We are a small firm that builds survey equipment to order for marine reserves and fishery institutes.
They want to count fish without divers or bait, using an underwater camera lander lowered from a small boat.

1. Volume: 20 a year, built in ones and twos.
2. One camera films all round one point. It turns without end in steps of 60 degrees, holds each view for about 30 seconds and takes no more than 2 seconds to change view. The lifting lines must stay out of the pictures.
3. The camera is a camcorder with a long-life battery and wide converter: 183 mm long in all, body 62 x 62 mm, converter 68 mm across, 0.8 kg, with a 1/4-20 tripod socket.
4. Working depth is 50 m in the sea, sealed to IP68.
5. The turning drive runs on 12 V for 15 hours per charge. The camera films for at least 6 hours.
6. Drive and camera are each switched on and off with everything sealed. The crew must see from outside that the camera is running and that no water has got in.
7. Mass ready to drop is at most 16 kg. With its lines laid down, the lander stows in a circle of 750 mm and a height of 650 mm.
8. It stands by itself on sand in a current of 0.5 m/s, with the lens 400 to 600 mm above the bottom.
9. It is hauled on one rope at up to three times its weight. People will lean on it: allow 200 N on the camera's nose or on any outer part of the stand.
10. A snag that twists the camera with 2 N m must not harm the drive or shift the later views.
11. It carries the wrist depth gauge that crews already use.

---

**What the sea and the deck ask**

At 50 m the water presses with 0.5 MPa. Hauling at three times 14 kg gives 412 N, or 137 N upward on each of three lines. The lines lean 20 degrees, so each eye takes about 150 N. A hand on an arm brings 200 N.

Buoyancy decides the ballast. The housings, float, metal and lead displace about 7.0 litres, so 14 kg in air leaves 14 − 7.2 = 6.8 kg, or 67 N, on the bottom.

**How to look all round**

| Choice | Alternative | Why it loses |
|---|---|---|
| Turn the whole camera housing | Turn the camera inside a clear drum | A 183 mm camera needs a drum of about 220 mm. At 150 mm high it displaces 5.7 litres against 1.9. Keeping 67 N on the bottom then takes about 18 kg; the limit is 16 |
| Shaft through O-rings | Magnetic coupling through the lid | After a snag it can settle on another pole, and a sensor inside no longer knows where the camera points |
| Stop at index magnets | Timed steps | Each step's error adds to the next |
| Lines on long arms | Lines on the base plate's rim | At the top of the front ring they would run 60 mm from the axis, where the camera sweeps 124 mm |

The motor, its battery and its board sit in a dry case on the stand. The camera has its own battery. No cable crosses the joint, so it can turn for ever.

**A stand that stays put and clears the view**

Three legs slope at 45 degrees and touch down 254 mm from the axis, which puts the tipping line 127 mm out. A 0.5 m/s current on 0.05 m² of housing gives 0.5·1025·0.5²·1.2·0.05 = 7.7 N. At 0.4 m height that is 3.1 N m, and float, arms and legs add perhaps half as much again, against 67 N × 0.127 m = 8.5 N m. The hauling rope isn't in that sum. Tied 1.1 m up, it would tip the lander with (8.5 − 4.5) / 1.1 = 3.6 N sideways, so its drag, and the slack or sinker that keeps its pull off, must be worked out before release. Without the 6.4 kg of lead only about 1.2 N m would hold it. The weights therefore ride on the legs, about 60 mm above the bottom. A 2 mm lead sheet under each, 0.4 kg in all, makes up for the 0.36 kg that the drive's lithium pack saves over lead-acid.

Three 22 x 4 mm arms reach 328 mm. With 200 N at the eye, 217 mm outside the plate's rim, the tube bears about 55 MPa where its seat is milled. Welded 6061 yields near 110. The leg below then carries about 280 N at its foot, 176 mm out from its root, which gives 56 MPa.

The bridle meets 900 mm above the plate, and a float keeps it taut. At the height of the camera's top the lines are still 193 mm from the axis. Each stop lies 30 degrees off an arm. From the converter's front, the nearest line then stands about 51 degrees off the optical axis, outside a 60 degree view.

**Torque through the pan joint**

- **Need:** at 50 m the water pushes the 12 mm shaft with 57 N. Even with all 26 N that the head weighs in air, the thrust washer takes only about 83 × 0.1 × 0.008 = 0.07 N m. Two O-rings, squeezed 14 percent, add perhaps 0.4 N m after standing still. That figure needs a test.
- **Supply:** the gearmotor gives 1 N m at 10 rpm, so a step takes one second.
- **Protection:** disc springs press a friction ring with 143 N. Lining and spring edge together give 143 × (0.35 × 0.015 + 0.1 × 0.008) = 0.87 N m. A shim sets the slip between 0.8 and 0.9 N m, under the gearbox's rating of 1 N m and above the 0.5 N m that turning takes. The next stiffer springs but one, at 240 N, would slip only at 1.5 N m; eased to 140 N, they would lose their grip with a little wear.
- **Memory:** the index wheel is on the camera's side of the clutch, so a slip loses no view.
- **Alignment:** an Oldham coupling takes up 0.5 mm between motor and shaft.
- **Bending:** 200 N on the front ring, 124 mm out, gives 24.8 N m. The 12 mm shaft bears about 150 MPa just under its collar; even annealed 316 yields at 205. The two bushes, 24 mm apart, take about 1 kN each, or 10 MPa; acetal with PTFE yields near 50.

**Two housings against 0.5 MPa**

The camera tube is clear acrylic, 99 mm outside with a 5 mm wall. The tray's corners reach a radius of 43 mm in a 44.5 mm bore. By the short-tube formula it buckles at about 2.6 MPa; a 3 mm wall would go at about 0.7, too close for cast tube that is never quite round. A 10 mm toughened window closes the front. It bears about 1.2·0.5·45²/10² = 12 MPa, and such glass breaks near 120. The rear lid slides in on two O-rings and screws to an aluminium collar, so no screw loads the acrylic at that end.

The motor case is a bought polycarbonate box rated to 80 m. Its milled lid is 17 mm thick over the mouth and bears about 0.33·0.5·92²/17² = 5 MPa, roughly doubled at the shaft's hole; polycarbonate yields near 60. Two latches hold it 0.4 mm off the rim on its O-ring until the water seats it. The seated lid leaves the latches slack, so each has a safety lock.

**Pieces and how they are made**

At 20 a year nothing repays a mould. The mechanical pieces come from plate, sheet, bar or tube.

| Pieces | Material | Process | Asks of the shape |
|---|---|---|---|
| Base plate, weight plates | 6061-T6 | Laser cut | Flat outlines |
| Ballast sheets | Lead, 2 mm, plastic-coated | Cut from sheet, dipped | The weight plates' outline |
| Arms, legs, eyes | 6061-T6 | Sawn, milled, welded | Flats and room for beads |
| Gland, shaft, hub | 316 | Turned; shaft ground | Seal grooves and bore in one chucking |
| Coupling hub, clutch plate, index wheel | 6061-T6 | Turned, milled | Straight tenons |
| Coupling slider | Acetal | Turned, milled | Open slots |
| Motor mount, battery cradle, tray | Acetal | Milled | Open channels |
| Side plates | Acetal, 3 mm | Laser cut | One outline for both |
| Lid, switch guide | Polycarbonate | Milled | Cutter radii |
| Switch button, magnet key | PVC | Turned | Round bodies |
| Camera tube, front collar | Acrylic | Turned, cemented | Stock to true the ends |
| Front ring | Acetal | Turned, drilled | Round steps, through holes |
| Rear collar, rear lid | 6061-T6, anodised | Turned, tapped | Metal seats on metal |
| Saddle | 6061-T6 | Milled | Cove for the tube |
| Catch shims | 316 | Laser cut | One outline, many thicknesses |
| Saddle buffer, battery pad | EPDM; foam | Cut from sheet | Flat |
| Control board | FR4 | Etched, assembled | Flat, on four spacers |

Bought parts include the case, latches, gearmotor, batteries, sensor, window, seals, float, snaps and 2 kg diving weights.

**Power, switches and leads**

The drive's battery is a protected lithium iron phosphate pack, since lead-acid can give off hydrogen and would be shut in with a sparking motor. Its charger comes in the box. Its 1.5 Ah allow 100 mA for 15 hours. The electronics take 15 mA. The motor, even at its 0.5 A cut-off for one second in 31, adds 16 mA on average. The camera's 27 Wh pack feeds 3.5 W for 7.8 hours nominal. Its 64 GB card holds 6 hours only up to 64 × 8000 / 21600 = 23.7 Mbit/s, so the recording mode must stay below that.

A magnet in a sliding button works the drive's reed switch through the case wall. A screw-in magnet key works the camera's through the rear lid. The battery's minus lead lies in a bight, so its plug can be pulled.

**Putting it together and opening it**

1. Weld the stand in a jig and anodise it.
2. Build shaft, clutch, motor, board and battery under the lid, where all can be tested, then lower the lot into the case. One odd corner allows only one way round.
3. Strap the case to the plate.
4. Cement and bond the tube's collars, fit the window, and slide the camera in on the rear lid's tray.
5. Clamp the tube to its saddle, set the hub on the shaft, then add lead sheets, weights, gauge and bridle.

For daily service, the vent plug comes out, three captive screws are wound back and the camera slides out. The drive battery lifts out with the lid, once the straps and their cross tie are off and the latches are open.

**Check against the brief**

| Need | Verdict |
|---|---|
| 20 a year | Met: no moulds or dies |
| 60 degree steps, 30 s views, change within 2 s | Met: 1 s at rated speed; seal friction to be tested. That six views join all round isn't shown: through converter and flat window, the view in water must measure more than 60 degrees across, since the lens stands ahead of the pan axis, or a wider converter is needed |
| Lines out of the pictures | Met: about 51 degrees off axis |
| Camcorder and 1/4-20 socket | Met: 1.5 mm clear at the tray |
| 50 m, IP68 | Met by calculation; each housing to be pressure tested |
| 12 V for 15 h; camera 6 h | Met by calculation, with the camera recording below 23.7 Mbit/s; to be tested with cold batteries |
| Switched while sealed, visible inside | Switches and sight of leaks met; whether the camera's own lamp shows well through the tube is to be tested |
| 16 kg | Met: 14 kg estimated; weigh the first |
| 750 mm circle, 650 mm high | Met: 662 and about 573 mm |
| Stands in 0.5 m/s; lens 400 to 600 mm | 8.5 against about 4.5 N m without the hauling rope, whose pull is still to be worked out; to be tested at sea; lens met, at 497 mm |
| Hauling; 200 N | Arms, legs, shaft and bushes met by calculation, with the load on all three lines; not met yet if one line takes it all. The hauling rope is tied through the upper eyes of all three bridle lines, which leaves the ring there and the 2 mm lanyard only the float. If the lanyard carried all 412 N and parted, the lander would drop; the ring's 4 mm wire would bear about 412 × 14.5 / π / 6.3 = 300 MPa, and 316 yields at 205. Rope and eyes are to be tested with the full 412 N |
| 2 N m snag | Met by calculation: the clutch slips by 0.9 N m, the gearbox is rated at 1 N m, and no view shifts |
| Depth gauge | Met: strapped round one arm and leg |

Weak spots, both still open:

- If the whole hauling load comes on one eye, 412 N brings that arm to about 112 MPa, its welded yield. The lander must hang on all three lines. Since a line can snag or part, stouter arms and bridle lines, on a thicker base plate, must be worked out to bear the whole load singly, with a lifting margin; that adds some mass.
- The tube's clamps may be tightened only to 1.5 N m, or the acrylic can craze. Nothing on them limits the torque: a preset driver must go with each lander, or clamps that can't overload the tube must replace them.

The model that follows doesn't have the stouter arms, bridle lines and base plate yet, and its release waits for them, for the hauling rope's sum and for the clamps' driver or replacement.

design.py (build123d, millimetres) builds the pieces and their assembly, and ends with product, the parts list, where each made piece names the folder of its shop programs. Its other words: bodies: what moves as one, the first standing still; joins: how the copies of a body hold; joints: a tree, each at 0 in the pose drawn; holds_by: the pair that keeps a setting, or hand, or load; stops: copies that meet at the end of a range; cables: drawn only; order: each copy with the way it comes from, and how far; show: about six seconds of the product at work; yearly: how many are made in a year; spec: the ratings, loads, sizes and flows of such a product; drives: what moves each axis; tools: tool points with their payload. Part 1 of 3:

FILE: design.py
"""Rotating seabed video lander: a welded tripod, a dry motor case, and a camera tube that pans in steps of 60 degrees."""
from math import acos, atan2, cos, degrees, hypot, radians, sin, sqrt, tan

from build123d import *


# ---- Threads
PITCH = {3: 0.5, 4: 0.7, 5: 0.8, 8: 1, 12: 1, 20: 1.5}  # M8, M12 and M20 have a fine pitch
CLEAR = {3: 3.4, 4: 4.5}
M4_POCKET = 8  # counterbore for a cap screw
BOND = 0.1  # gap for epoxy or cement, on a face or on a diameter
INSERT_WALL, INSERT_L, INSERT_HOLE = 0.5, {3: 6, 4: 8}, {3: 7, 4: 9.5}  # threaded inserts, and the depth of their holes

# ---- Stand
SPOKES = (-90, 30, 150)  # directions of the arms and legs
BASE_Z, BASE_T = 200, 8  # top of the base plate
BASE_R, BASE_LOBE, BASE_CORNER = 100, 50, 12
BASE_DRAIN = 50
VENT_D, VENT_AT = 8, 69  # lets the air out of a leg, 2 inside the toe of the arm's weld
PIPE_D, PIPE_WALL = 22, 4
ARM_ROOT = 80  # leaves room for a 5 mm bead between arm and case
ARM_TIP, ARM_EDGE = 328, 0.8
ARM_SEAT, ARM_RUN_OUT = 1.5, 8  # flat on which the arm lies on the plate
ARM_L = ARM_TIP - ARM_ROOT
ARM_Z = BASE_Z + PIPE_D / 2 - ARM_SEAT
EYE_D, EYE_WALL, EYE_W, EYE_EDGE = 28, 3, 12, 0.8
EYE_BREAK = 0.5  # on the edges of its outline, which the hand meets
EYE_SINK, EYE_BACK = 2, 11  # into the arm, and in from its tip
EYE_BLEND = 8  # the radius in which its foot runs out along the arm
EYE_RISE = (PIPE_D + EYE_D) / 2 - EYE_SINK
EYE_FOOT = sqrt((EYE_D / 2 + EYE_BLEND) ** 2 - (EYE_D / 2 - EYE_SINK - EYE_BLEND) ** 2)
LEG_ROOT, LEG_SLOPE = 78, 45
LEG_L = (BASE_Z - BASE_T - PIPE_D / 2 * cos(radians(LEG_SLOPE))) / sin(radians(LEG_SLOPE))  # the feet, which sink in the sand, are cut square
WEIGHT_AT = 217  # down the leg
WEIGHT_L, WEIGHT_W, WEIGHT_T, WEIGHT_R = 108, 72, 29, 11
WEIGHT_SLOT, WEIGHT_SINK = (52, 6), 4  # two slots for a 50 mm belt, and the sunk bridge between them
SHELF_L, SHELF_W, SHELF_T, SHELF_R = 80, 76, 4, 5  # the plate under a weight
BALLAST_T = 2  # a lead sheet between that plate and the weight
TIE_W, TIE_T = 9, 1.8
TIE_HEAD = (12, 13, 9)
TIE_SPAN = 34  # between the slots
TIE_SLOT = (11, 4)

# ---- Bridle
APEX_Z = BASE_Z + 900
HOOK_D, HOOK_WIRE = 23, 4
BARREL_D, BARREL_TOP, BARREL_LEAN = 8, 48, 10
BOLT_D, BOLT_TOP = 3.5, 28
HOOK_TIP, HOOK_GAP = -2, 7.5
SWIVEL_D, SWIVEL_WIRE, SWIVEL_Z = 23, 3.5, 61
LINE_D = 2
SLEEVE_Z, SLEEVE_L = 102, 20
APEX_D, APEX_WIRE, APEX_SPREAD = 33, 4, 22  # the ring at the apex, and the degrees between the lines on it
LOOP_L, LANYARD_L = 26, 260  # the eye in a line's end, and the float's lanyard
FLOAT_D, FLOAT_WALL, FLOAT_HOLE = 125, 6, 5  # it rides on the lanyard, up against the sleeve of the top eye
LINE_LEAN = degrees(atan2(ARM_TIP - EYE_BACK, APEX_Z - ARM_Z - EYE_RISE))
HOOK_RISE = EYE_D / 2 - EYE_WALL + EYE_EDGE + sqrt((HOOK_D / 2 - HOOK_WIRE) ** 2 - (EYE_W / 2) ** 2)

# ---- Depth gauge
GAUGE_AT, GAUGE_OUT, GAUGE_Z = 110, 35, 184  # along the front arm, to its side, and above the floor
GAUGE_T, GAUGE_W, GAUGE_H = 17, 44, 46
WRIST_W, WRIST_T, WRIST_TAIL, WRIST_LEAN = 18, 2.5, 90, 30

# ---- Motor housing; heights count from the case's underside
HOUSING_W, HOUSING_D, HOUSING_H, HOUSING_R = 121, 115, 217, 15
LID_T, LID_SPIGOT, LID_EDGE, LID_PLAY, LID_LEAD = 13, 4, 3, 0.3, 0.8
LID_GAP = 0.4  # the latched lid floats on its O-ring; the water seats it on the rim from about 5 m down
LID_Z = HOUSING_H - LID_T
LID_UNDER = LID_Z - LID_SPIGOT
RIM_Z, RIM_H, RIM_PROUD = LID_Z - LID_GAP, 10, 0.5
CASE_TAPER, CASE_EDGE = 0.5, 5
# Walls of 9.5 and 11 run into corners of 17. At 50 m they bear 16 MPa, 6 of it in tension, and bow 0.4
MOUTH_W, MOUTH_D, MOUTH_R, CASE_FLOOR, CASE_COVE = 101, 92, 20, 11, 4
MOUTH_KEY = 28  # one odd corner lets the lid in only with the board toward the main switch
LID_SEAL_RUN = (111, 104, 16)  # the groove's centre line: width, depth and corner radius
LID_SEAL, LID_CORD = 120, 4  # stretched 2 % round the groove's inner wall, so that it stays in the lifted lid
GROOVE = {2: (2.7, 1.6), 2.5: (3.4, 2), 4: (5.4, 2.9)}  # face seals, by cord: the groove's width and depth
STRAP_X, STRAP_W, STRAP_T = 23, 9, 1.2
STRAP_SLOT = (12, 6)
BUCKLE, BUCKLE_Y = (13, 20, 6), -46
CROSS_TIE_Z, CROSS_TIE_TAIL = 179, 56
LATCH_W, LATCH_T, LATCH_H, LATCH_WIRE = 18, 1, 11, 2
LATCH_REACH, LATCH_LEVER, LATCH_FOOT = 17, 20, 30  # from the pivot to the hook, the lever's tail and the base's end
LATCH_PIVOT, LATCH_PIN, BAIL_H, BAIL_BACK = 6.2, 2.5, 4.6, 5
LATCH_STOP = 15  # behind the pivot: the tab on which the lever lands, 18 degrees past dead centre
# Shut, each latch pulls 165 N and the O-ring is squeezed 0.7. The ring gives 0.23 more at dead centre, where the pull is 255 N.
# The seated lid leaves the latches slack, so each has a safety lock: a sprung pawl that hooks over the lever's tail
LOCK_W, LOCK_H, LOCK_BARB, LOCK_PLAY = 4, 13, 1.5, 0.2
LOCK_PIVOT, LOCK_BOSS, LOCK_PIN = (LOCK_BARB - LATCH_LEVER, 3.5), 3, 1.5  # under the barb, so that the lever can't push the pawl aside
PIVOT_PLAY, SCREW_PLAY = 0.05, 0.1
LATCH_HOLES = [(-25.5, -4.5), (-25.5, 4.5)]
CATCH_T, CATCH_HOOK, CATCH_LIP = 1.5, 9.5, 2
CATCH_LEG, CATCH_HOLES = 19, [(-5, 14), (5, 14)]  # its leg lies on the lid's top; the holes count across, and in from the edge
CATCH_SHIM = 0.5  # picked from 0.1 to 1 in steps of 0.1, until a feeler of the lid's gap just slides under the latched lid
CATCH_Z = LID_Z + 2
LATCH_Z = CATCH_Z - LATCH_REACH - 2 * PIVOT_PLAY

# ---- Pan joint
PAN = 16  # where the head points, from the front arm: it stands between two index marks
STEP = 60
FLATS_TURN = 60  # from the optical axis to the shaft's flats, so that every stop lies 30 degrees off the arms and their lines
SHAFT_D, FIT = 12, 0.04  # the shaft is ground this far under its H7 bores
GLAND_M, GLAND_L, GLAND_THREAD = 20, 28, 13
GLAND_FLANGE_D, GLAND_FLANGE_T, GLAND_FLATS = 38, 4, 34
GLAND_BORE, GLAND_HOLE = 12.5, 20.2
GLAND_SEAL, SHAFT_CORD = 24, 2  # O-ring 24 x 2 under the flange, two of 12 x 2 on the shaft
SHAFT_SEALS, SEAL_ROOT = (-7.5, -12), 15.4  # the turning seals are squeezed 14 %
BUSH_OD, BUSH_L, BUSH_FLANGE, BUSH_T, BUSH_SEAT, BUSH_PRESS = 14, 9, 20, 1, 8.5, 0.06
BUSH_BORE = 12.1  # free; pressed in it closes to 12.04 (E10), which leaves 0.08 of play
NUT_FLATS, NUT_T = 30, 10
THRUST_BORE, THRUST_D, THRUST_T = 13, 24, 2
COLLAR_D, COLLAR_T = 20, 2
SHAFT_Z = HOUSING_H + GLAND_FLANGE_T + BUSH_T + THRUST_T  # underside of the shaft's collar
SHAFT_UP, SHAFT_LEAD, END_PLAY = 14.5, 1, 0.2
# Flat and thread are cut in a stub that passes the seals without touching; a 20 degree cone then opens them.
STUB_D, STUB_SHOULDER, STUB_TAP, SEAL_LEAD = 8, 10.8, 5.5, 20
FLAT_DEPTH, FLAT_L = 1, 6.5
HUB_D, HUB_T, HUB_PILOT, HUB_PILOT_H, HUB_BOLTS = 40, 8, 18, 5, 30
HUB_SPREAD = 30  # its screws lie so far to each side of the saddle's middle line: an oblong, which can't go on a quarter turn out
HUB_Z = SHAFT_Z + COLLAR_T
# The index wheel butts on the shaft's shoulder and keeps the shaft from lifting; it turns with the head, so a slip loses no step.
WHEEL_D, WHEEL_T, INDEX_MAGNET = 36, 8, (4, 3)
WHEEL_Z = HOUSING_H - GLAND_L - BUSH_T - END_PLAY - WHEEL_T
# Slip clutch: three disc springs in series press the clutch plate and its lining on the wheel with 143 N. It slips at 0.87 N m, under the 1 for which the gears are rated.
# The stack stands 0.6 off solid, and 0.2 either way changes the torque by 12 % at most.
LINING_BORE, LINING_T, LINING_PILOT = 26, 1, (25.8, 0.6)
CLUTCH_T, CLUTCH_WEB, SPRING_SEAT = 5, 2, 16.4
CLUTCH_Z = WHEEL_Z - LINING_T - BOND - CLUTCH_T  # the lining's glue line counts in the stack
SPRING_D, SPRING_BORE, SPRING_T, SPRING_FITTED, SPRING_BITE = 16, 8.2, 0.4, 0.6, 0.1  # DIN 2093 C 16, which is 0.9 high when free; greased
SPRINGS, SPRING_Z = 3, CLUTCH_Z + CLUTCH_T - CLUTCH_WEB
SPRING_WASHER, WASHER_Z = (4.3, 12, 1), SPRING_Z - SPRINGS * SPRING_FITTED  # ISO 7093 M4, screwed against the shim on the shaft's end
SPRING_SHIM = (4.06, 8, 0.5)  # DIN 988; made up from 0.1 to 1 until the clutch slips at 0.8 to 0.9 N m on a torque gauge
SHAFT_DOWN, SHOULDER_DOWN = SHAFT_Z - WASHER_Z - SPRING_SHIM[2], SHAFT_Z - WHEEL_Z - WHEEL_T
SHAFT_FLATS = ((SHAFT_D, COLLAR_T + HUB_T / 2), (STUB_D, WHEEL_Z + WHEEL_T / 2 - SHAFT_Z))
# An Oldham coupling takes up the 0.5 by which motor and gland may stand apart; the clutch plate is its upper hub.
COUPLING_T, COUPLING_D, COUPLING_SCREW = 7, 34, 4
COUPLING_NOSE, COUPLING_FLOOR = 9, 1.2  # the lower hub's blind bore stops on the end of the motor's shaft
TENON_W, TENON_H, TENON_LEAD = 12, 3.5, 0.8
SLIDER_T, SLIDER_BORE, SLIDER_SLOT, SLIDER_FLOAT = 10, 14, (12.06, 3.8), 0.8
COUPLING_Z = CLUTCH_Z - SLIDER_FLOAT - SLIDER_T - COUPLING_T

# ---- Gear motor: 37 mm spur gearbox, M3 on a 31 mm circle, 6 mm D shaft
MOTOR_Z = 147
MOTOR_D, MOTOR_GEARS, MOTOR_CAN, MOTOR_CAN_L, MOTOR_OFF = 37, 26.5, 34.5, 30.8, 7
MOTOR_SHAFT, MOTOR_FLAT, MOTOR_SHAFT_L, MOTOR_FLAT_L = 6, 5.5, 21, 12
MOTOR_BOSS, MOTOR_BOSS_H, MOTOR_RING, MOTOR_TAP, MOTOR_TAG = 12, 6, 31, 3, 11
MOTOR_HOLES = [(MOTOR_OFF + MOTOR_RING / 2 * cos(radians(a)), MOTOR_RING / 2 * sin(radians(a))) for a in (60, 120, 240, 300)]

# ---- Chassis, hung from the lid
CHASSIS_W, CHASSIS_D = 60, 72
MOUNT_H, MOUNT_GAP, MOUNT_FLOOR, MOUNT_BORE = LID_UNDER - MOTOR_Z, 42, 5.5, 12.5
MOUNT_BOLTS = [(x, y) for x in (-10, 10) for y in (-28.5, 28.5)]
MOUNT_DOWELS = [(0, -28.5), (0, 28.5)]
MOUNT_POCKET = 20.5
DOWEL_D, DOWEL_L, DOWEL_IN = 3, 10, 6
PIN_RIDGES = 0.1
CRADLE_Z, CRADLE_H, CRADLE_GAP, CRADLE_FLOOR = 20, 50, 49, 6
SIDE_T, SIDE_TOP, SIDE_R = 3, 198, 4
SIDE_SCREW_Y, SIDE_TAP = 30.5, 10.5
MOUNT_SCREW_Z, CRADLE_SCREW_Z = (162, 190), (34, 62)
SIDE_WINDOW = (50, 27.5, 102)  # width, sill and lintel
PAD_T, PAD_SQUEEZE = 3, 1
BATTERY_L, BATTERY_W, BATTERY_H = 97, 48, 52
BATTERY_Z = CRADLE_Z + CRADLE_FLOOR + PAD_T - PAD_SQUEEZE
BATTERY_TAB, BLADE, RECEPTACLE = (41, 14), (4.8, 0.8, 6), (7, 3.6, 12)  # 4.8 mm blade terminals
BAND_W, BAND_T = 4.8, 1.2  # the battery's tie
SENSOR_M, SENSOR_GAP, SENSOR_HEAD = 8, 1.5, 3.5
SENSOR_SEAT = (16, 4)  # its head is sunk, so that the lead can bend inside the case's wall
SENSOR_Y, SENSOR_Z = CHASSIS_D / 2 - SENSOR_SEAT[1], WHEEL_Z + WHEEL_T / 2
BOARD_W, BOARD_H, BOARD_T, BOARD_R, BOARD_Z = 50, 80, 1.6, 2, 157
BOARD_HOLES, BOARD_HOLE, SPACER_L = [(side * x, y) for x, y in ((20.5, -18), (16.5, 24)) for side in (-1, 1)], 3.2, 5
BOARD_X = CHASSIS_W / 2 + SIDE_T + SPACER_L
BOARD_REED = (0, 26)
PLUGS = {"battery": (12, 8.6, 17, 8.5), "motor": (0, 7.4, 14, 6.1), "sensor": (-12, 7.9, 10, 4.8)}  # place, width, length, height
HEADER_PINS, HEADER_HOLE = [(PLUGS["battery"][0] + side * 3.96 / 2, -26.6) for side in (-1, 1)], 1.7  # JST VH
PLUG_OUT = 2.5  # beyond the board's edge
WIRE_D, LEAD_D = 1.6, 2.2
BIGHT_L = 8  # the straight runs of the bight in the battery's minus lead

# ---- Main switch: a captive magnet slides on the case's far side, over one end of the board's reed; up is on
# Along the reed it gives 4.3 mT (43 AT) when on and 0.2 when off; the reed pulls in at 15 to 20 AT and drops out above 6.
SWITCH_AT, SWITCH_TRAVEL = (BOARD_REED[0] + 11, BOARD_Z + BOARD_REED[1] - 6), 40  # when on; it lies 57 under the saddle, and its guide ends under the rim
SWITCH_MAGNET = (12, 8)  # NdFeB, N42
GUIDE_W, GUIDE_T, GUIDE_EDGE, GUIDE_SLOT, GUIDE_POCKET = 32, 9, 1, 18.4, (22.8, 2.4)
GUIDE_LEAD, GUIDE_LEAD_ANGLE, GUIDE_BLEND = 2, 20, 2  # lead-in to ISO 3601-2, rounded into the slot; its mouth is 0.65 wider than the O-ring
GUIDE_OVERRUN = 0.7  # the slot runs on so far past each end of the travel
BUTTON_D, BUTTON_H, BUTTON_EDGE, BUTTON_FLANGE, BUTTON_GAP = 18, 16, 1, (22, 2), 0.2
BUTTON_RING, BUTTON_ROOT, BUTTON_RING_Z = (15, 2), 15.2, 5.5  # an O-ring rubs in the slot, and keeps the setting

# ---- Magnet key, which works the head's reed switch from outside
KEY_M, KEY_L, KEY_HEAD_D, KEY_HEAD_T = 12, 9, 18, 5
KEY_RELIEF, KEY_MAGNET, KEY_POTTING = (10.5, 2), (8, 5), 0.5  # epoxy seals the magnet in
KEY_TAP, KEY_DRILL = 10.5, 12.5
REAR_KEY = (22, 0)

# ---- Camera head; lengths count forward from the saddle's middle
TUBE_D, TUBE_L, TUBE_BACK = 99, 200, -102.5
TUBE_WALL = 5  # leaves stock to true the cast tube's ends; working depth 50 m, collapse beyond 150
HEAD_AHEAD = 4  # the saddle's middle, ahead of the pan axis
TUBE_LEAD, TUBE_LEAD_ANGLE = 3, 20  # the mouth is 1.2 wider than the O-rings
TUBE_BORE = TUBE_D - 2 * TUBE_WALL
TUBE_SEAT, SEAL_BORE, SEAL_BORE_L = 97.4, 91.5, 17.5  # the cast tube is turned true for the front collar and the O-rings
SADDLE_L, SADDLE_W, SADDLE_H, SADDLE_T = 183, 40, 17.5, 14  # it lies between the collars
BUFFER_T, BUFFER_LEDGE = 3, 3  # black rubber on a ledge at its nose, against the front collar
SADDLE_SEAT = 5  # under the heads of the hub's screws
SADDLE_Z = HUB_Z + HUB_T
LENS_Z = SADDLE_Z + SADDLE_T + TUBE_D / 2
CLAMP_W, CLAMP_T, CLAMP_GROOVE = 12, 0.7, (13, 0.8)
CLAMP_AT = (81, -76)
WORM_D, WORM_L, WORM_ANGLES, CLAMP_TAIL = 10, 20, (122, 88), 58
FRONT_D, BOLT_CIRCLE, FRONT_BOLTS, FRONT_CLOCK = 118, 108, 6, 20
SOCKET_L, WEB_T, WEB_BORE, POCKET_L, POCKET_D = 6, 4, 84, 8.5, 98.6
FRONT_L = SOCKET_L + WEB_T + POCKET_L
FRONT_AT = TUBE_BACK + TUBE_L - SOCKET_L
GLASS_D, GLASS_T = 98, 10
RING_T, RING_BORE, RING_FLARE = 10, 86, 6  # the flare makes a short hood
GLASS_PLAY = 0.3  # the ring seats on the collar, and only its O-ring presses the glass
RING_RECESS = GLASS_T + GLASS_PLAY - POCKET_L
GLASS_SEAL, GLASS_CORD = 90, 2.5
REAR_D, REAR_COLLAR_T = 116, 11
# The lid is screwed to an aluminium collar, metal on metal; the collar's lip passes the water's push to the tube's end.
REAR_LIP, REAR_LIP_BORE, REAR_BOND = 1, 94.5, 0.5  # an elastic bond line lets the acrylic swell and shrink
REAR_CIRCLE, REAR_BOLTS = 107, (110, 220, 345)  # unevenly spaced, so that the lid goes on one way only
# Captive screws: wound back, the thread lies free in the bores of collar and lid, behind a short thread in the lid
CAPTIVE_L, CAPTIVE_THREAD, CAPTIVE_NECK, CAPTIVE_KEEP, CAPTIVE_BORE = 25, 10, 2.8, 3, 4
REAR_FLANGE, REAR_GRIP = 10, (113.5, 3)  # finger groove at the seam
PRY_W, PRY_AT, PRY_ANGLES = 10, 56, (90, 270)  # notches in the groove, for a blade that starts the lid off
SPIGOT_L, SPIGOT_PLAY, SPIGOT_SEALS = 17.5, 0.2, (6.5, 12.5)
REAR_SEAL, REAR_CORD, REAR_GROOVE = 86, 3, (4, 2.5)  # fitted with silicone grease
DISH_D, DISH_DEPTH = 76, 11
# The vent plug comes out before the lid is moved, and goes in last.
PURGE_AT, PURGE_M, PURGE_L, PURGE_HEAD, PURGE_TAP, PURGE_BORE = (-22, 0), 8, 8, (15, 3, 4), 9.5, 3
PURGE_CORD, PURGE_SEAT = 1.5, (11.8, 1.15)
REAR_INNER = TUBE_BACK - REAR_LIP + SPIGOT_L

# ---- Inside the head
CAMERA_L, CAMERA_W, CAMERA_H, CAMERA_FOOT, CAMERA_FRONT = 114, 58, 62, 32, 69
TRIPOD_AT, TRIPOD_D, TRIPOD_PITCH, TRIPOD_PIN = 10, 6.35, 1.27, 14  # 1/4-20 UNC socket, and the pin ahead of it
TRIPOD_HOLE, TRIPOD_POCKET, PIN_D, PIN_L = 6.6, (13, 3.3), 4, 10
FILTER_D, FILTER_L = 37, 4  # M37 x 0.75 filter thread
CONVERTER_D, CONVERTER_L = 68, 30
PACK, PACK_BAY, PACK_Z = (58, 32, 45), 19, -17.5  # an NP-FV100 size pack slides down into the bay that a slim pack would fill
PACK_RAIL, PACK_BARB = (3, 1.5), 0.4
CONTACT_D, CONTACT_L, CONTACT_Y = 2, 6, (-8, 8)
TRAY_L, TRAY_W, TRAY_T, HEEL_L, HEEL_H = 124, 36, 7, 10, 18
TRAY_Z = -CAMERA_FOOT - TRAY_T
TRAY_BOLTS, TRAY_TAP = [(-12, -26.5), (12, -26.5)], 7.5
REED, REED_TAP = (14, 23, 6), 7
REED_AT = (REAR_KEY[0] + 7, REAR_KEY[1] + 8)  # the key's magnet faces one end of the reed, since its middle is dead
REED_BOLTS, REED_LEAD = [(REED_AT[0] + 3, REED_AT[1] + y) for y in (-7, 7)], (REED_AT[0] - 4, REED_AT[1] - REED[1] / 2)
LANC, LANC_AT, LANC_BOLTS = (18, 30, 6), -59, (-11, 11)  # the remote controller, on the tray under the pack
REMOTE_Y, REMOTE_Z, REMOTE_L = 22, -4, 12

UP = (Align.CENTER, Align.CENTER, Align.MIN)
DOWN = (Align.CENTER, Align.CENTER, Align.MAX)
CUT = Mode.SUBTRACT


# ---- Features that many pieces share
def disc(d, low, high, mode=Mode.ADD):
    with Locations((0, 0, low)):
        Cylinder(d / 2, high - low, align=UP, mode=mode)


def rims(piece, *spots):
    """The circular edges about z at these (diameter, height)."""
    circles = piece.edges().filter_by(GeomType.CIRCLE)
    return [e for e in circles for d, z in spots if abs(2 * e.radius - d) < 0.01 and (e.arc_center - Vector(0, 0, z)).length < 0.01]


def drill(at, along, d, depth, point=False):
    """A hole with a flat floor, or one that ends in the drill's 118 degree point."""
    slope = tan(radians(59))
    with BuildPart() as tool:
        Cylinder(d / 2, depth + point * d, align=UP)
        if point:
            Cone(d / 2 + depth * slope, 0, depth + d / 2 / slope, align=UP, mode=Mode.INTERSECT)
    add(Plane(at, z_dir=along) * tool.part, mode=CUT)


def core_depth(m, depth):
    return depth + 3 * PITCH[m]


def tap(at, along, m, depth):
    """A blind tapped hole, with its core drilled on past the thread."""
    drill(at, along, m, depth)
    drill(at, along, m - PITCH[m], core_depth(m, depth), point=True)


def insert_hole(at, along, m, gap=0):
    drill(at, along, m + 2 * INSERT_WALL + gap, INSERT_HOLE[m], point=True)


def face_groove(bore, cord, z, way, less=0):
    """Groove for an O-ring in the face at z, which looks up (1) or down (-1); less deep where that face stands off."""
    width, depth = GROOVE[cord]
    with BuildSketch(Plane.XY.offset(z)) as ring:
        Circle((bore + cord + width) / 2)
        Circle((bore + cord - width) / 2, mode=CUT)
    extrude(ring.sketch, amount=-way * (depth - less), mode=CUT)


def on_circle(d, angle):
    return d / 2 * cos(radians(angle)), d / 2 * sin(radians(angle))


def circle_of(d, count, start=0):
    return [on_circle(d, start + k * 360 / count) for k in range(count)]


def taut(posts, grow):
    """The outline of a band drawn tight round posts (x, y, radius), listed anticlockwise."""
    on = lambda post, a: Vector(post[0] + (post[2] + grow) * cos(a), post[1] + (post[2] + grow) * sin(a))
    pairs = list(zip(posts, posts[1:] + posts[:1]))
    normals = [atan2(b[1] - a[1], b[0] - a[0]) - acos((a[2] - b[2]) / hypot(b[0] - a[0], b[1] - a[1])) for a, b in pairs]
    edges = []
    for k, (a, b) in enumerate(pairs):
        before, after = normals[k - 1], normals[k]
        if a[2] + grow:
            edges.append(Edge.make_three_point_arc(on(a, before), on(a, before + (after - before) % radians(360) / 2), on(a, after)))
        edges.append(Edge.make_line(on(a, after), on(b, after)))
    return Face(Wire(edges))


def band(plane, posts, thickness, width, mode=Mode.ADD):
    extrude(plane * (taut(posts, thickness) - taut(posts, 0)), amount=width / 2, both=True, mode=mode)


def tie_head(place, size=TIE_HEAD):
    with BuildPart() as head:
        Box(*size, align=UP)
        fillet(head.edges().filter_by(Axis.Z), size[0] / 5)
    add(place * head.part)


# ---- Stand
BASE_CORNERS = [(BASE_R * cos(radians(a)) - side * sin(radians(a)), BASE_R * sin(radians(a)) + side * cos(radians(a))) for a in SPOKES for side in (-BASE_LOBE / 2, BASE_LOBE / 2)]
STRAP_SLOTS = [(x, side * (HOUSING_D + STRAP_SLOT[1]) / 2) for x in (-STRAP_X, STRAP_X) for side in (-1, 1)]
TIE_SLOTS = [(0, side * (TIE_SPAN + TIE_SLOT[1]) / 2) for side in (-1, 1)]
BRIDGE_H, BRIDGE_R = WEIGHT_T - WEIGHT_SINK, 2
WEIGHT_TIE = [(0, 0, PIPE_D / 2), *[(side * (TIE_SPAN / 2 - BRIDGE_R), PIPE_D / 2 + z - BRIDGE_R, BRIDGE_R) for side, z in ((1, 0), (1, SHELF_T + BALLAST_T + BRIDGE_H), (-1, SHELF_T + BALLAST_T + BRIDGE_H), (-1, 0))]]


def make_base_plate():
    with BuildPart() as plate:
        with BuildSketch() as outline:
            Polygon(*BASE_CORNERS, align=None)
            fillet(outline.vertices(), BASE_CORNER)
            Circle(BASE_DRAIN / 2, mode=CUT)
            with Locations(*STRAP_SLOTS):
                RectangleRounded(*STRAP_SLOT, 1, mode=CUT)
            with PolarLocations(VENT_AT, len(SPOKES), SPOKES[0]):
                Circle(VENT_D / 2, mode=CUT)
        extrude(amount=BASE_T)
    return plate.part


def make_arm():
    seat, floor = BASE_R - ARM_ROOT, ARM_SEAT - PIPE_D / 2
    with BuildPart() as arm:
        with BuildSketch(Plane.YZ):
            Circle(PIPE_D / 2)
            Circle(PIPE_D / 2 - PIPE_WALL, mode=CUT)
        extrude(amount=ARM_L)
        chamfer(arm.faces().sort_by(Axis.X)[-1].edges(), ARM_EDGE)
        with BuildSketch(Plane.XZ):
            with Locations((seat / 2, floor - ARM_RUN_OUT)):
                SlotCenterToCenter(seat, 2 * ARM_RUN_OUT)
            with Locations((ARM_L - EYE_BACK, PIPE_D / 2 - EYE_SINK + ARM_RUN_OUT)):  # flat for the eye
                SlotCenterToCenter(2 * EYE_FOOT, 2 * ARM_RUN_OUT)
        extrude(amount=PIPE_D, both=True, mode=CUT)
    return arm.part


def make_leg():
    lean = PIPE_D / tan(radians(LEG_SLOPE))
    with BuildPart() as leg:
        with BuildSketch(Plane.YZ.offset(-lean)):
            Circle(PIPE_D / 2)
            Circle(PIPE_D / 2 - PIPE_WALL, mode=CUT)
        extrude(amount=LEG_L + lean)
        with BuildSketch(Plane.XZ):  # the mitre that lies under the plate
            Polygon((-lean, -PIPE_D), (LEG_L + lean, -PIPE_D), (LEG_L + lean, PIPE_D), (lean, PIPE_D), align=None)
        extrude(amount=PIPE_D, both=True, mode=Mode.INTERSECT)
    return leg.part


def make_eye():
    r, toe = EYE_D / 2, EYE_BACK - 1
    outer = on_circle(EYE_D, 2 * degrees(atan2(toe, r)) - 90)
    inner = Vector(-EYE_FOOT, EYE_SINK + EYE_BLEND - r).normalized() * r
    with BuildPart() as eye:
        with BuildSketch():
            with BuildLine():
                Polyline((-EYE_FOOT, EYE_SINK - r), (-EYE_FOOT, -r), (toe, -r), outer)
                ThreePointArc(outer, (0, r), inner)
                RadiusArc(inner, (-EYE_FOOT, EYE_SINK - r), EYE_BLEND)
            make_face()
            Circle(r - EYE_WALL, mode=CUT)
        extrude(amount=EYE_W / 2, both=True)
        chamfer([edge for side in eye.faces().filter_by(Axis.Z) for edge in side.outer_wire().edges()], EYE_BREAK)
        chamfer(rims(eye, *[(EYE_D - 2 * EYE_WALL, side * EYE_W / 2) for side in (-1, 1)]), EYE_EDGE)
    return eye.part


def make_weight_plate(thickness=SHELF_T):
    """The ballast sheet that lies on it has the same outline."""
    with BuildPart() as plate:
        with BuildSketch():
            RectangleRounded(SHELF_L, SHELF_W, SHELF_R)
            with Locations(*TIE_SLOTS):
                RectangleRounded(*TIE_SLOT, 0.8, mode=CUT)
        extrude(amount=thickness)
    return plate.part


def make_weight():
    """Drawn about the leg's axis, as is its tie."""
    under, (long, wide) = PIPE_D / 2 + SHELF_T + BALLAST_T, WEIGHT_SLOT
    with BuildPart() as weight:
        with Locations((0, 0, under)):
            Box(WEIGHT_L, WEIGHT_W, WEIGHT_T, align=UP)
        fillet(weight.edges(), WEIGHT_R)
        with BuildSketch(Plane.XY.offset(under)):
            RectangleRounded(long, TIE_SPAN + 2 * wide, wide / 2)
        extrude(amount=WEIGHT_T, mode=CUT)
        with BuildSketch(Plane.YZ):  # the bridge between the slots
            with Locations((0, under + BRIDGE_H / 2)):
                RectangleRounded(TIE_SPAN, BRIDGE_H, BRIDGE_R)
        extrude(amount=long / 2, both=True)
    return weight.part


def make_weight_tie():
    with BuildPart() as tie:
        band(Plane.YZ, WEIGHT_TIE, TIE_T, TIE_W)
        tie_head(Pos(0, 0, -PIPE_D / 2 - 0.5) * Rot(180, 0, 0))
    return tie.part


BARREL = Pos(0, 0, BARREL_TOP) * Rot(-BARREL_LEAN, 0, 0) * Pos(0, 0, -BARREL_TOP)


def make_snap_hook():
    with BuildPart() as snap:
        with Locations(Rot(0, 90, 0)):
            Torus((HOOK_D - HOOK_WIRE) / 2, HOOK_WIRE / 2)
        with Locations(BARREL):
            disc(BARREL_D, 0, BARREL_TOP + 1)
            with Locations((0, BOLT_D / 2 + 0.1, 0)):  # channel for the bolt
                Box(BOLT_D + 0.2, BARREL_D, BOLT_TOP + HOOK_GAP + 3, align=(Align.CENTER, Align.MAX, Align.MIN), mode=CUT)
        with Locations((0, 0, HOOK_TIP)):
            Box(BARREL_D, 2 * HOOK_D, HOOK_GAP, align=(Align.CENTER, Align.MAX, Align.MIN), mode=CUT)
        disc(BARREL_D + 3, BARREL_TOP, BARREL_TOP + 4.5)  # the swivel
        with Locations(Location((0, 0, SWIVEL_Z), (90, 0, 0))):
            Torus((SWIVEL_D - SWIVEL_WIRE) / 2, SWIVEL_WIRE / 2)
    return snap.part


def make_snap_bolt():
    with BuildPart() as bolt:
        with Locations(BARREL):
            disc(BOLT_D, HOOK_TIP - 0.4, BOLT_TOP)
            with Locations((0, 0, BOLT_TOP - 1)):  # thumb slide
                Box(BOLT_D - 0.5, BARREL_D, 8, align=(Align.CENTER, Align.MAX, Align.MAX))
    return bolt.part


def make_sleeve():
    with BuildPart() as sleeve:
        with BuildSketch():
            SlotOverall(2 * LINE_D + 2.2, LINE_D + 2.2, rotation=90)
            SlotOverall(2 * LINE_D + 0.2, LINE_D + 0.2, rotation=90, mode=CUT)
        extrude(amount=SLEEVE_L)
    return sleeve.part


def make_apex_ring():
    with BuildPart() as ring:
        with Locations(Rot(90, 0, 0)):
            Torus((APEX_D - APEX_WIRE) / 2, APEX_WIRE / 2)
    return ring.part


def make_float():
    with BuildPart() as buoy:
        Sphere(FLOAT_D / 2)
        Sphere(FLOAT_D / 2 - FLOAT_WALL, mode=CUT)
        Cylinder(FLOAT_HOLE / 2 + FLOAT_WALL, FLOAT_D - FLOAT_WALL)
        Cylinder(FLOAT_HOLE / 2, FLOAT_D, mode=CUT)
    return buoy.part


def make_depth_gauge():
    """With its strap shut round the front arm and leg; z = 0 is the floor."""
    leg_under = BASE_Z - BASE_T - (GAUGE_AT + WRIST_W / 2 - LEG_ROOT) * tan(radians(LEG_SLOPE)) - PIPE_D / 2 / cos(radians(LEG_SLOPE))
    lugs = [(GAUGE_OUT + 2, GAUGE_Z + side * (GAUGE_H / 2 - 4), 2) for side in (-1, 1)]
    tail = Plane((0, 0, ARM_Z), x_dir=(0, 1, 0), z_dir=(-cos(radians(WRIST_LEAN)), 0, sin(radians(WRIST_LEAN)))).offset(PIPE_D / 2 + 0.3)
    with BuildPart() as gauge:
        with Locations((GAUGE_OUT + GAUGE_T / 2, 0, GAUGE_Z)):
            Box(GAUGE_T, GAUGE_W, GAUGE_H)
        fillet(gauge.edges().filter_by(Axis.X), 7)
        fillet(gauge.faces().sort_by(Axis.X)[-1].edges(), 4)
        drill((GAUGE_OUT + GAUGE_T, 0, GAUGE_Z), (-1, 0, 0), 32, 1)  # the dial
        band(Plane.XZ, [(0, ARM_Z, PIPE_D / 2), (0, leg_under + PIPE_D / 2, PIPE_D / 2), *lugs], WRIST_T, WRIST_W)
        with Locations((-PIPE_D / 2 - 1, 0, ARM_Z - 16)):  # the buckle
            Box(7, WRIST_W + 5, 24, align=(Align.MAX, Align.CENTER, Align.CENTER))
        with BuildSketch(tail):
            with Locations((0, -WRIST_TAIL / 2 + WRIST_W / 4)):
                SlotOverall(WRIST_TAIL + WRIST_W / 2, WRIST_W, rotation=90)
            with Locations((0, -WRIST_TAIL / 2 - 4)), GridLocations(1, 10, 1, 7):
                Circle(1.5, mode=CUT)
        extrude(amount=WRIST_T)
    return gauge.part


def make_gauge_cap():
    with BuildPart() as cap:
        disc(11, 0, 1.5)
        disc(4, 0.5, 1.5, CUT)
    return cap.part


# ---- Motor housing
CATCH_INSERTS = [(u, side * (HOUSING_D / 2 - v)) for side in (-1, 1) for u, v in CATCH_HOLES]
LATCH_TAPS = [((u, side * HOUSING_D / 2, LATCH_Z + v - SCREW_PLAY), (0, -side, 0)) for v, u in LATCH_HOLES for side in (-1, 1)]
STRAP_OUT = HOUSING_D / 2 + LATCH_H + TIE_T  # the cross tie holds the straps off the case, over the latch


def mouth(inset=0):
    """The case's mouth with its odd corner, or an outline so far inside it."""
    with BuildSketch() as outline:
        Rectangle(MOUTH_W - 2 * inset, MOUTH_D - 2 * inset)
        odd, *others = outline.vertices().sort_by(Axis((0, 0, 0), (1, -1, 0)))
        fillet(others, MOUTH_R - inset)
        fillet(outline.vertices().sort_by_distance(odd)[0], MOUTH_KEY - inset)
    return outline.sketch


def rounded(size, out):
    """Width, depth and corner radius of an outline that runs so far outside another."""
    return size[0] + 2 * out, size[1] + 2 * out, size[2] + out


def make_case():
    with BuildPart() as case:
        for z, inset in ((0, RIM_PROUD + CASE_TAPER), (RIM_Z, RIM_PROUD)):
            with BuildSketch(Plane.XY.offset(z)):
                RectangleRounded(*rounded((HOUSING_W, HOUSING_D, HOUSING_R), -inset))
        loft()
        fillet(case.faces().sort_by(Axis.Z)[0].edges(), CASE_EDGE)
        with BuildSketch(Plane.XY.offset(RIM_Z)):
            RectangleRounded(HOUSING_W, HOUSING_D, HOUSING_R)
        extrude(amount=-RIM_H)
        with Locations((0, 0, LATCH_Z - LATCH_FOOT - 1)):  # pads for the latches
            Box(LATCH_W + 2, HOUSING_D, LATCH_FOOT + LATCH_REACH - RIM_H / 2, align=UP)
        loft([Pos(0, 0, CASE_FLOOR) * mouth(CASE_TAPER), Pos(0, 0, RIM_Z) * mouth()], mode=CUT)
        fillet(case.edges().filter_by_position(Axis.Z, CASE_FLOOR - 0.1, CASE_FLOOR + 0.1), CASE_COVE)
        for at, along in LATCH_TAPS:
            drill(at, along, 3, 6)
    return case.part


def make_lid():
    width, depth = GROOVE[LID_CORD]
    with BuildPart() as lid:
        with BuildSketch():
            RectangleRounded(HOUSING_W, HOUSING_D, HOUSING_R)
        extrude(amount=LID_T)
        fillet(lid.faces().sort_by(Axis.Z)[-1].edges(), LID_EDGE)
        extrude(mouth(LID_PLAY), amount=LID_SPIGOT, dir=(0, 0, -1))
        chamfer(lid.faces().sort_by(Axis.Z)[0].edges(), LID_LEAD)
        with BuildSketch():
            RectangleRounded(*rounded(LID_SEAL_RUN, width / 2))
            RectangleRounded(*rounded(LID_SEAL_RUN, -width / 2), mode=CUT)
        extrude(amount=depth, mode=CUT)
        disc(GLAND_HOLE, -LID_SPIGOT, LID_T, CUT)
        face_groove(GLAND_SEAL, SHAFT_CORD, LID_T, 1)
        for x, y in MOUNT_BOLTS:
            insert_hole((x, y, -LID_SPIGOT), (0, 0, 1), 4)
        for x, y in MOUNT_DOWELS:
            drill((x, y, -LID_SPIGOT), (0, 0, 1), DOWEL_D + 0.1, DOWEL_L - DOWEL_IN + 1, point=True)
        for x, y in CATCH_INSERTS:
            insert_hole((x, y, LID_T), (0, 0, -1), 3)
    return lid.part


def make_lid_seal():
    size = rounded(LID_SEAL_RUN, (LID_CORD - GROOVE[LID_CORD][0]) / 2)
    with BuildPart() as seal:
        with BuildSketch(mode=Mode.PRIVATE) as run:
            RectangleRounded(*size)
        with BuildSketch(Plane.XZ):
            with Locations((size[0] / 2, 0)):
                Circle(LID_CORD / 2)
        sweep(path=run.sketch.wire())
    return seal.part


def make_latch_base():
    wide = LATCH_W - 2 * LATCH_WIRE - 4.3
    with BuildPart() as base:
        with BuildSketch() as foot:
            with Locations((-(LATCH_FOOT + LATCH_LEVER) / 2, 0)):
                RectangleRounded(LATCH_FOOT - LATCH_LEVER, LATCH_W - 1, 2)
            with Locations((3.5, 0)):
                Rectangle(LATCH_LEVER + 4.5, wide, align=(Align.MAX, Align.CENTER))
            with Locations(*LATCH_HOLES):
                Circle(1.5 + SCREW_PLAY, mode=CUT)
        extrude(amount=LATCH_T)
        with BuildSketch(Plane.XZ):  # two ears carry the pivot
            with Locations((0, LATCH_PIVOT)):
                Circle(3.5)
            with Locations((0, LATCH_PIVOT / 2)):
                Rectangle(7, LATCH_PIVOT)
        extrude(amount=wide / 2, both=True)
        with Locations((0, 0, LATCH_T)):
            Box(8, wide - 2 * LATCH_T, LATCH_H, align=UP, mode=CUT)
        with Locations(Location((0, 0, LATCH_PIVOT), (90, 0, 0))):
            Cylinder(LATCH_PIN / 2, wide + 3.7)
        with Locations((-LATCH_STOP, 0, 0)):  # the lever's stop
            Box(LATCH_T, wide - 2 * LATCH_T, LATCH_H - LATCH_T, align=UP)
        fork = LOCK_W / 2 + LOCK_PLAY
        with BuildSketch(Plane.XZ.offset(fork), Plane.XZ.offset(-fork - LATCH_T)):  # two more carry the lock
            with Locations(LOCK_PIVOT):
                Circle(LOCK_BOSS / 2)
                Rectangle(LOCK_BOSS, LOCK_PIVOT[1], align=(Align.CENTER, Align.MAX))
        extrude(amount=LATCH_T)
        with Locations(Location((LOCK_PIVOT[0], 0, LOCK_PIVOT[1]), (90, 0, 0))):
            Cylinder(LOCK_PIN / 2, 2 * (fork + LATCH_T))
    return base.part


def make_latch_lock():
    """The closing lever pushes it aside by its ramp, and the thumb pulls it back."""
    (x, z), face, under = LOCK_PIVOT, -LATCH_LEVER - LOCK_PLAY, LATCH_H + LOCK_PLAY
    low, high, back = z - LOCK_BOSS / 2, z + LOCK_BOSS / 2, face - LATCH_T
    with BuildPart() as lock:
        with BuildSketch(Plane.XZ):
            Polygon((back, low), (x, low), (x, high), (face, high), (face, under), (x, under), (face, LOCK_H), (back, LOCK_H), align=None)
            with Locations(LOCK_PIVOT):
                Circle(LOCK_BOSS / 2)
                Circle(LOCK_PIN / 2 + PIVOT_PLAY, mode=CUT)
        extrude(amount=LOCK_W / 2, both=True)
    return lock.part


def make_latch_lever():
    wide, nose = LATCH_W - 2 * LATCH_WIRE - 2, LATCH_H - LATCH_PIVOT
    with BuildPart() as lever:
        flank = taut([(0, LATCH_PIVOT, nose), (LATCH_T - LATCH_LEVER, LATCH_H - LATCH_T, LATCH_T), (-BAIL_BACK - 0.5, BAIL_H, 2.6)], 0)
        extrude(Plane.XZ * flank, amount=wide / 2, both=True)
        with Locations((0, 0, LATCH_H - LATCH_T)):
            Box(3 * LATCH_LEVER, wide - 2 * LATCH_T, LATCH_H, align=DOWN, mode=CUT)
        drill((0, -wide, LATCH_PIVOT), (0, 1, 0), LATCH_PIN + 2 * PIVOT_PLAY, 2 * wide)
        drill((-BAIL_BACK, -wide, BAIL_H), (0, 1, 0), LATCH_WIRE + 2 * PIVOT_PLAY, 2 * wide)
    return lever.part


def make_latch_bail():
    y, end, stub = (LATCH_W - LATCH_WIRE) / 2, LATCH_REACH + LATCH_WIRE / 2, LATCH_W / 2 - LATCH_WIRE - 2
    with BuildPart() as bail:
        with BuildLine(Plane.XY.offset(BAIL_H)) as wire:
            FilletPolyline((-BAIL_BACK, -stub), (-BAIL_BACK, -y), (end, -y), (end, y), (-BAIL_BACK, y), (-BAIL_BACK, stub), radius=1.6)
        with BuildSketch(Plane((-BAIL_BACK, -stub, BAIL_H), z_dir=(0, -1, 0))):
            Circle(LATCH_WIRE / 2)
        sweep(path=wire.line)
    return bail.part


def make_catch():
    """An angle that hangs over the lid's edge, so that the latch pulls on the lid's top."""
    top, seat = BAIL_H + LATCH_WIRE / 2 + 0.2, HOUSING_H + CATCH_SHIM - CATCH_Z
    with BuildPart() as catch:
        with BuildSketch(Plane.XZ) as angle:
            Polygon((0, 0), (seat, 0), (seat, -CATCH_LEG), (seat + CATCH_T, -CATCH_LEG), (seat + CATCH_T, CATCH_T), (0, CATCH_T), align=None)
            fillet(angle.vertices().sort_by_distance((seat + CATCH_T, CATCH_T))[0], 2 * CATCH_T)
            fillet(angle.vertices().sort_by_distance((seat, 0))[0], CATCH_T)
        extrude(amount=LATCH_W / 2, both=True)
        with BuildSketch(Plane.XZ) as hook:
            Polygon((-CATCH_T, 0), (0, 0), (0, top), (CATCH_LIP, top), (CATCH_LIP, top + CATCH_T), (-CATCH_T, top + CATCH_T), align=None)
            fillet(hook.vertices().group_by(Axis.X)[0], CATCH_T - 0.1)
        extrude(amount=CATCH_HOOK / 2, both=True)
        for u, v in CATCH_HOLES:
            drill((seat, u, -v), (1, 0, 0), CLEAR[3], CATCH_T)
    return catch.part


def make_catch_shim():
    """It covers the flat of the lid under the catch's leg; y runs in from the lid's edge."""
    with BuildPart() as shim:
        with BuildSketch():
            with Locations((0, (CATCH_LEG + LID_EDGE) / 2)):
                RectangleRounded(LATCH_W, CATCH_LEG - LID_EDGE, 1)
            with Locations(*CATCH_HOLES):
                Circle(CLEAR[3] / 2, mode=CUT)
        extrude(amount=CATCH_SHIM)
    return shim.part


def make_strap():
    edge, top = HOUSING_D / 2, HOUSING_H - LID_EDGE
    over_latch = [(-STRAP_OUT, CROSS_TIE_Z + side * TIE_W / 2, 0) for side in (1, -1)]
    with BuildPart() as strap:
        band(Plane.YZ, [(-edge, -BASE_T, 0), (edge, -BASE_T, 0), (edge - LID_EDGE, top, LID_EDGE), (LID_EDGE - edge, top, LID_EDGE), *over_latch], STRAP_T, STRAP_W)
    return strap.part


def make_buckle():
    with BuildPart() as buckle:
        Box(*BUCKLE, align=UP)
        fillet(buckle.faces().sort_by(Axis.Z)[-1].edges(), 2)
        Box(STRAP_W, BUCKLE[1], STRAP_T, align=UP, mode=CUT)
    return buckle.part


def make_cross_tie():
    end = STRAP_X + STRAP_W / 2
    with BuildPart() as tie:
        band(Plane.XY, [(-end, 0, STRAP_T / 2), (end, 0, STRAP_T / 2)], TIE_T, TIE_W)
        tie_head(Pos(end + 1, -1, 0) * Rot(0, 90, 0), (TIE_HEAD[1], TIE_HEAD[2], TIE_HEAD[0]))
        with BuildSketch(Plane.XZ) as tail:
            with Locations((end + TIE_HEAD[0], 0)):
                Polygon((0, -TIE_W / 2), (CROSS_TIE_TAIL / 2, -TIE_W / 2), (CROSS_TIE_TAIL, -2), (CROSS_TIE_TAIL, 2), (CROSS_TIE_TAIL / 2, TIE_W / 2), (0, TIE_W / 2), align=None)
            fillet(tail.vertices().group_by(Axis.X)[-1], 1.5)
        extrude(amount=TIE_T)
    return tie.part


# The button's flange stops at the ends of the pocket; its O-ring stays clear of the ends of the slot.
GUIDE_POCKET_L, GUIDE_SLOT_L = SWITCH_TRAVEL + BUTTON_FLANGE[0], SWITCH_TRAVEL + GUIDE_SLOT + 2 * GUIDE_OVERRUN

def make_switch_guide():
    flare, throat = GUIDE_LEAD * tan(radians(GUIDE_LEAD_ANGLE)), GUIDE_POCKET[1] + GUIDE_LEAD
    with BuildPart() as guide:
        with BuildSketch():
            SlotCenterToCenter(SWITCH_TRAVEL, GUIDE_W)
            SlotOverall(GUIDE_SLOT_L, GUIDE_SLOT, mode=CUT)
        extrude(amount=GUIDE_T)
        chamfer(guide.faces().sort_by(Axis.Z)[-1].outer_wire().edges(), GUIDE_EDGE)
        with BuildSketch():
            SlotOverall(GUIDE_POCKET_L, GUIDE_POCKET[0])
        extrude(amount=GUIDE_POCKET[1], mode=CUT)
        ledge = guide.faces().filter_by(Axis.Z).sort_by(Axis.Z)[1]
        chamfer(ledge.inner_wires()[0].edges(), flare, GUIDE_LEAD, reference=ledge)  # lead-in for the O-ring
        fillet(guide.edges().filter_by_position(Axis.Z, throat - 0.1, throat + 0.1).filter_by(Plane.XY), GUIDE_BLEND)
    return guide.part


def make_switch_button():
    half = GROOVE[BUTTON_RING[1]][0] / 2
    with BuildPart() as button:
        disc(BUTTON_FLANGE[0], 0, BUTTON_FLANGE[1])
        disc(BUTTON_D, 0, BUTTON_RING_Z - half)
        disc(BUTTON_ROOT, 0, BUTTON_H)
        disc(BUTTON_D, BUTTON_RING_Z + half, BUTTON_H)
        chamfer(rims(button, (BUTTON_D, BUTTON_H)), BUTTON_EDGE)
        disc(SWITCH_MAGNET[0] + BOND, 0, KEY_POTTING + SWITCH_MAGNET[1], CUT)
    return button.part


# ---- Pan joint
SEAL_CONE = (SHAFT_D - FIT - STUB_SHOULDER) / 2 / tan(radians(SEAL_LEAD))
COUPLING_BORE_L = MOTOR_Z + MOTOR_SHAFT_L - COUPLING_Z
COUPLING_PILOT, REAMER_SHORT = MOTOR_SHAFT - 0.2, 0.5
HUB_ANGLES = [end + side * HUB_SPREAD for end in (0, 180) for side in (-1, 1)]
HUB_HOLES = [on_circle(HUB_BOLTS, angle - FLATS_TURN) for angle in HUB_ANGLES]
INDEX_WAYS = circle_of(2, 360 // STEP, STEP / 2)


def make_gland():
    with BuildPart() as gland:
        disc(GLAND_FLANGE_D, 0, GLAND_FLANGE_T)
        disc(GLAND_M, -GLAND_L, 0)
        disc(GLAND_BORE, -GLAND_L, GLAND_FLANGE_T, CUT)
        disc(BUSH_OD, GLAND_FLANGE_T - BUSH_SEAT, GLAND_FLANGE_T, CUT)
        disc(BUSH_OD, -GLAND_L, BUSH_SEAT - GLAND_L, CUT)
        for z in SHAFT_SEALS:
            disc(SEAL_ROOT, z - GROOVE[SHAFT_CORD][0] / 2, z + GROOVE[SHAFT_CORD][0] / 2, CUT)
        chamfer(rims(gland, (GLAND_M, -GLAND_L)), 1)
        chamfer(rims(gland, (GLAND_FLANGE_D, GLAND_FLANGE_T), (BUSH_OD, GLAND_FLANGE_T), (BUSH_OD, -GLAND_L)), 0.5)
        chamfer(rims(gland, (GLAND_BORE, GLAND_FLANGE_T - BUSH_SEAT), (GLAND_BORE, BUSH_SEAT - GLAND_L)), 0.3)
        Box(GLAND_FLATS, 2 * GLAND_FLANGE_D, 3 * GLAND_L, mode=Mode.INTERSECT)  # spanner flats
    return gland.part


def make_shaft():
    d, stub = SHAFT_D - FIT, STUB_D - FIT
    with BuildPart() as shaft:
        disc(stub, -SHAFT_DOWN, -SHOULDER_DOWN)
        with Locations((0, 0, -SHOULDER_DOWN)):  # lead-in for the seals
            Cone(STUB_SHOULDER / 2, d / 2, SEAL_CONE, align=UP)
        disc(d, SEAL_CONE - SHOULDER_DOWN, SHAFT_UP)
        disc(COLLAR_D, 0, COLLAR_T)
        chamfer(rims(shaft, (d, SHAFT_UP)), SHAFT_LEAD)
        chamfer(rims(shaft, (stub, -SHAFT_DOWN)), 0.4)
        tap((0, 0, -SHAFT_DOWN), (0, 0, 1), 4, STUB_TAP)
        for across, z in SHAFT_FLATS:
            with Locations((across - FLAT_DEPTH, 0, z)):
                Box(across, across, FLAT_L, mode=CUT)
    return shaft.part


def make_hub():
    top = HUB_T + HUB_PILOT_H
    with BuildPart() as hub:
        disc(HUB_D, 0, HUB_T)
        disc(HUB_PILOT - 2 * FIT, HUB_T, top)
        disc(SHAFT_D, 0, top, CUT)
        chamfer(rims(hub, (HUB_D, 0), (HUB_D, HUB_T), (HUB_PILOT - 2 * FIT, top), (SHAFT_D, 0)), 0.5)
        for x, y in HUB_HOLES:
            drill((x, y, HUB_T), (0, 0, -1), 4, HUB_T)
        drill((HUB_D / 2, 0, HUB_T / 2), (-1, 0, 0), 4, HUB_D / 2)
    return hub.part


def oldham_tenon(plane):
    """A tenon with a lead-in on each flank; it stands on the plane and runs along its x."""
    flank = [(TENON_W / 2, 0), (TENON_W / 2, TENON_H - TENON_LEAD), (TENON_W / 2 - TENON_LEAD, TENON_H)]
    with BuildPart() as tenon:
        with BuildSketch(Plane.YZ):
            Polygon(*flank, *[(-y, z) for y, z in reversed(flank)], align=None)
        extrude(amount=COUPLING_D, both=True)
        Cylinder(COUPLING_D / 2, TENON_H, align=UP, mode=Mode.INTERSECT)
    add(plane * tenon.part)


def make_coupling():
    with BuildPart() as coupling:
        disc(COUPLING_D, 0, COUPLING_T)
        oldham_tenon(Plane.XY.offset(COUPLING_T))
        disc(COUPLING_NOSE, COUPLING_T, COUPLING_BORE_L + COUPLING_FLOOR)
        disc(MOTOR_SHAFT, 0, COUPLING_BORE_L - REAMER_SHORT, CUT)
        disc(COUPLING_PILOT, 0, COUPLING_BORE_L, CUT)
        chamfer(rims(coupling, (COUPLING_D, 0), (MOTOR_SHAFT, 0)), 0.5)
        drill((COUPLING_D / 2, 0, COUPLING_SCREW), (-1, 0, 0), 4, COUPLING_D / 2)
    return coupling.part


def make_slider():
    wide, deep = SLIDER_SLOT
    flank = [(wide / 2 + TENON_LEAD, 0), (wide / 2, TENON_LEAD), (wide / 2, deep)]
    with BuildPart() as slider:
        disc(COUPLING_D, 0, SLIDER_T)
        disc(SLIDER_BORE, 0, SLIDER_T, CUT)
        for plane in (Plane.YZ, Plane((0, 0, SLIDER_T), x_dir=(1, 0, 0), z_dir=(0, 1, 0))):
            with BuildSketch(plane):  # a slot with a lead-in
                Polygon(*flank, *[(-u, v) for u, v in reversed(flank)], align=None)
            extrude(amount=COUPLING_D, both=True, mode=CUT)
    return slider.part


def make_clutch_plate():
    pilot, high = LINING_PILOT
    with BuildPart() as plate:
        disc(COUPLING_D, 0, CLUTCH_T)
        disc(pilot, CLUTCH_T, CLUTCH_T + high)
        oldham_tenon(Plane((0, 0, 0), x_dir=(0, 1, 0), z_dir=(0, 0, -1)))
        disc(SPRING_SEAT, -TENON_H, CLUTCH_T - CLUTCH_WEB, CUT)
        disc(STUB_D, 0, CLUTCH_T + high, CUT)
        chamfer(rims(plate, (STUB_D, CLUTCH_T + high)), 0.3)
    return plate.part


def make_disc_spring():
    high = SPRING_FITTED + SPRING_BITE
    with BuildPart() as spring:
        with BuildSketch(Plane.XZ):
            Polygon((SPRING_D / 2, 0), (SPRING_D / 2, SPRING_T), (SPRING_BORE / 2, high), (SPRING_BORE / 2, high - SPRING_T), align=None)
        revolve(axis=Axis.Z)
    return spring.part


def make_index_wheel():
    with BuildPart() as wheel:
        disc(WHEEL_D, 0, WHEEL_T)
        disc(STUB_D, 0, WHEEL_T, CUT)
        chamfer(rims(wheel, (WHEEL_D, WHEEL_T), (WHEEL_D, 0)), 0.5)
        chamfer(rims(wheel, (STUB_D, WHEEL_T)), 0.3)
        for x, y in INDEX_WAYS:
            drill((x * WHEEL_D / 2, y * WHEEL_D / 2, WHEEL_T / 2), (-x, -y, 0), INDEX_MAGNET[0] + BOND, INDEX_MAGNET[1], point=True)
        drill((WHEEL_D / 2, 0, WHEEL_T / 2), (-1, 0, 0), 4, WHEEL_D / 2)
    return wheel.part


def make_bush():
    with BuildPart() as bush:
        disc(BUSH_OD + BUSH_PRESS, BUSH_T - BUSH_L, 0)
        disc(BUSH_FLANGE, 0, BUSH_T)
        disc(BUSH_BORE, -BUSH_L, BUSH_T, CUT)
        chamfer(rims(bush, (BUSH_OD + BUSH_PRESS, BUSH_T - BUSH_L), (BUSH_BORE, BUSH_T)), 0.4)
    return bush.part


def make_gear_motor():
    back = -MOTOR_GEARS - MOTOR_CAN_L
    with BuildPart() as motor:
        with Locations((0, -MOTOR_OFF)):
            disc(MOTOR_D, -3, 0)  # front plate
            disc(MOTOR_D - 0.6, -MOTOR_GEARS, 0)
            disc(MOTOR_D, -MOTOR_GEARS, 1 - MOTOR_GEARS)
            disc(MOTOR_CAN, back, -MOTOR_GEARS)
            with PolarLocations(MOTOR_RING / 2, 6, 30):
                disc(3, -MOTOR_TAP, 0, CUT)
        fillet(motor.edges().filter_by(GeomType.CIRCLE).group_by(Axis.Z)[0], 2)
        with Locations((0, -MOTOR_OFF)):
            disc(10, back - 2.5, back)  # rear bearing
            with Locations((-MOTOR_TAG, 0, back), (MOTOR_TAG, 0, back)):
                Box(0.5, 3, 6, align=DOWN)  # terminals
        disc(MOTOR_BOSS, 0, MOTOR_BOSS_H)
        disc(MOTOR_SHAFT + 0.06, -MOTOR_BOSS_H, MOTOR_BOSS_H, CUT)
    return motor.part


def make_gear_motor_shaft():
    with BuildPart() as shaft:
        disc(MOTOR_SHAFT, 0.1 - MOTOR_BOSS_H, MOTOR_SHAFT_L)
        chamfer(rims(shaft, (MOTOR_SHAFT, MOTOR_SHAFT_L)), 0.5)
        with Locations((0, MOTOR_FLAT, MOTOR_SHAFT_L)):
            Box(MOTOR_SHAFT, MOTOR_SHAFT, MOTOR_FLAT_L, align=DOWN, mode=CUT)
    return shaft.part


# ---- Chassis and electrics
def side_taps(heights, foot):
    return [((side * CHASSIS_W / 2, y, z - foot), (-side, 0, 0)) for side in (-1, 1) for y in (-SIDE_SCREW_Y, SIDE_SCREW_Y) for z in heights]


MOUNT_TAPS, CRADLE_TAPS = side_taps(MOUNT_SCREW_Z, MOTOR_Z), side_taps(CRADLE_SCREW_Z, CRADLE_Z)
SIDE_HOLES = [(y, z) for y in (-SIDE_SCREW_Y, SIDE_SCREW_Y) for z in MOUNT_SCREW_Z + CRADLE_SCREW_Z]
SIDE_BOARD_HOLES = [(x, BOARD_Z + y) for x, y in BOARD_HOLES]
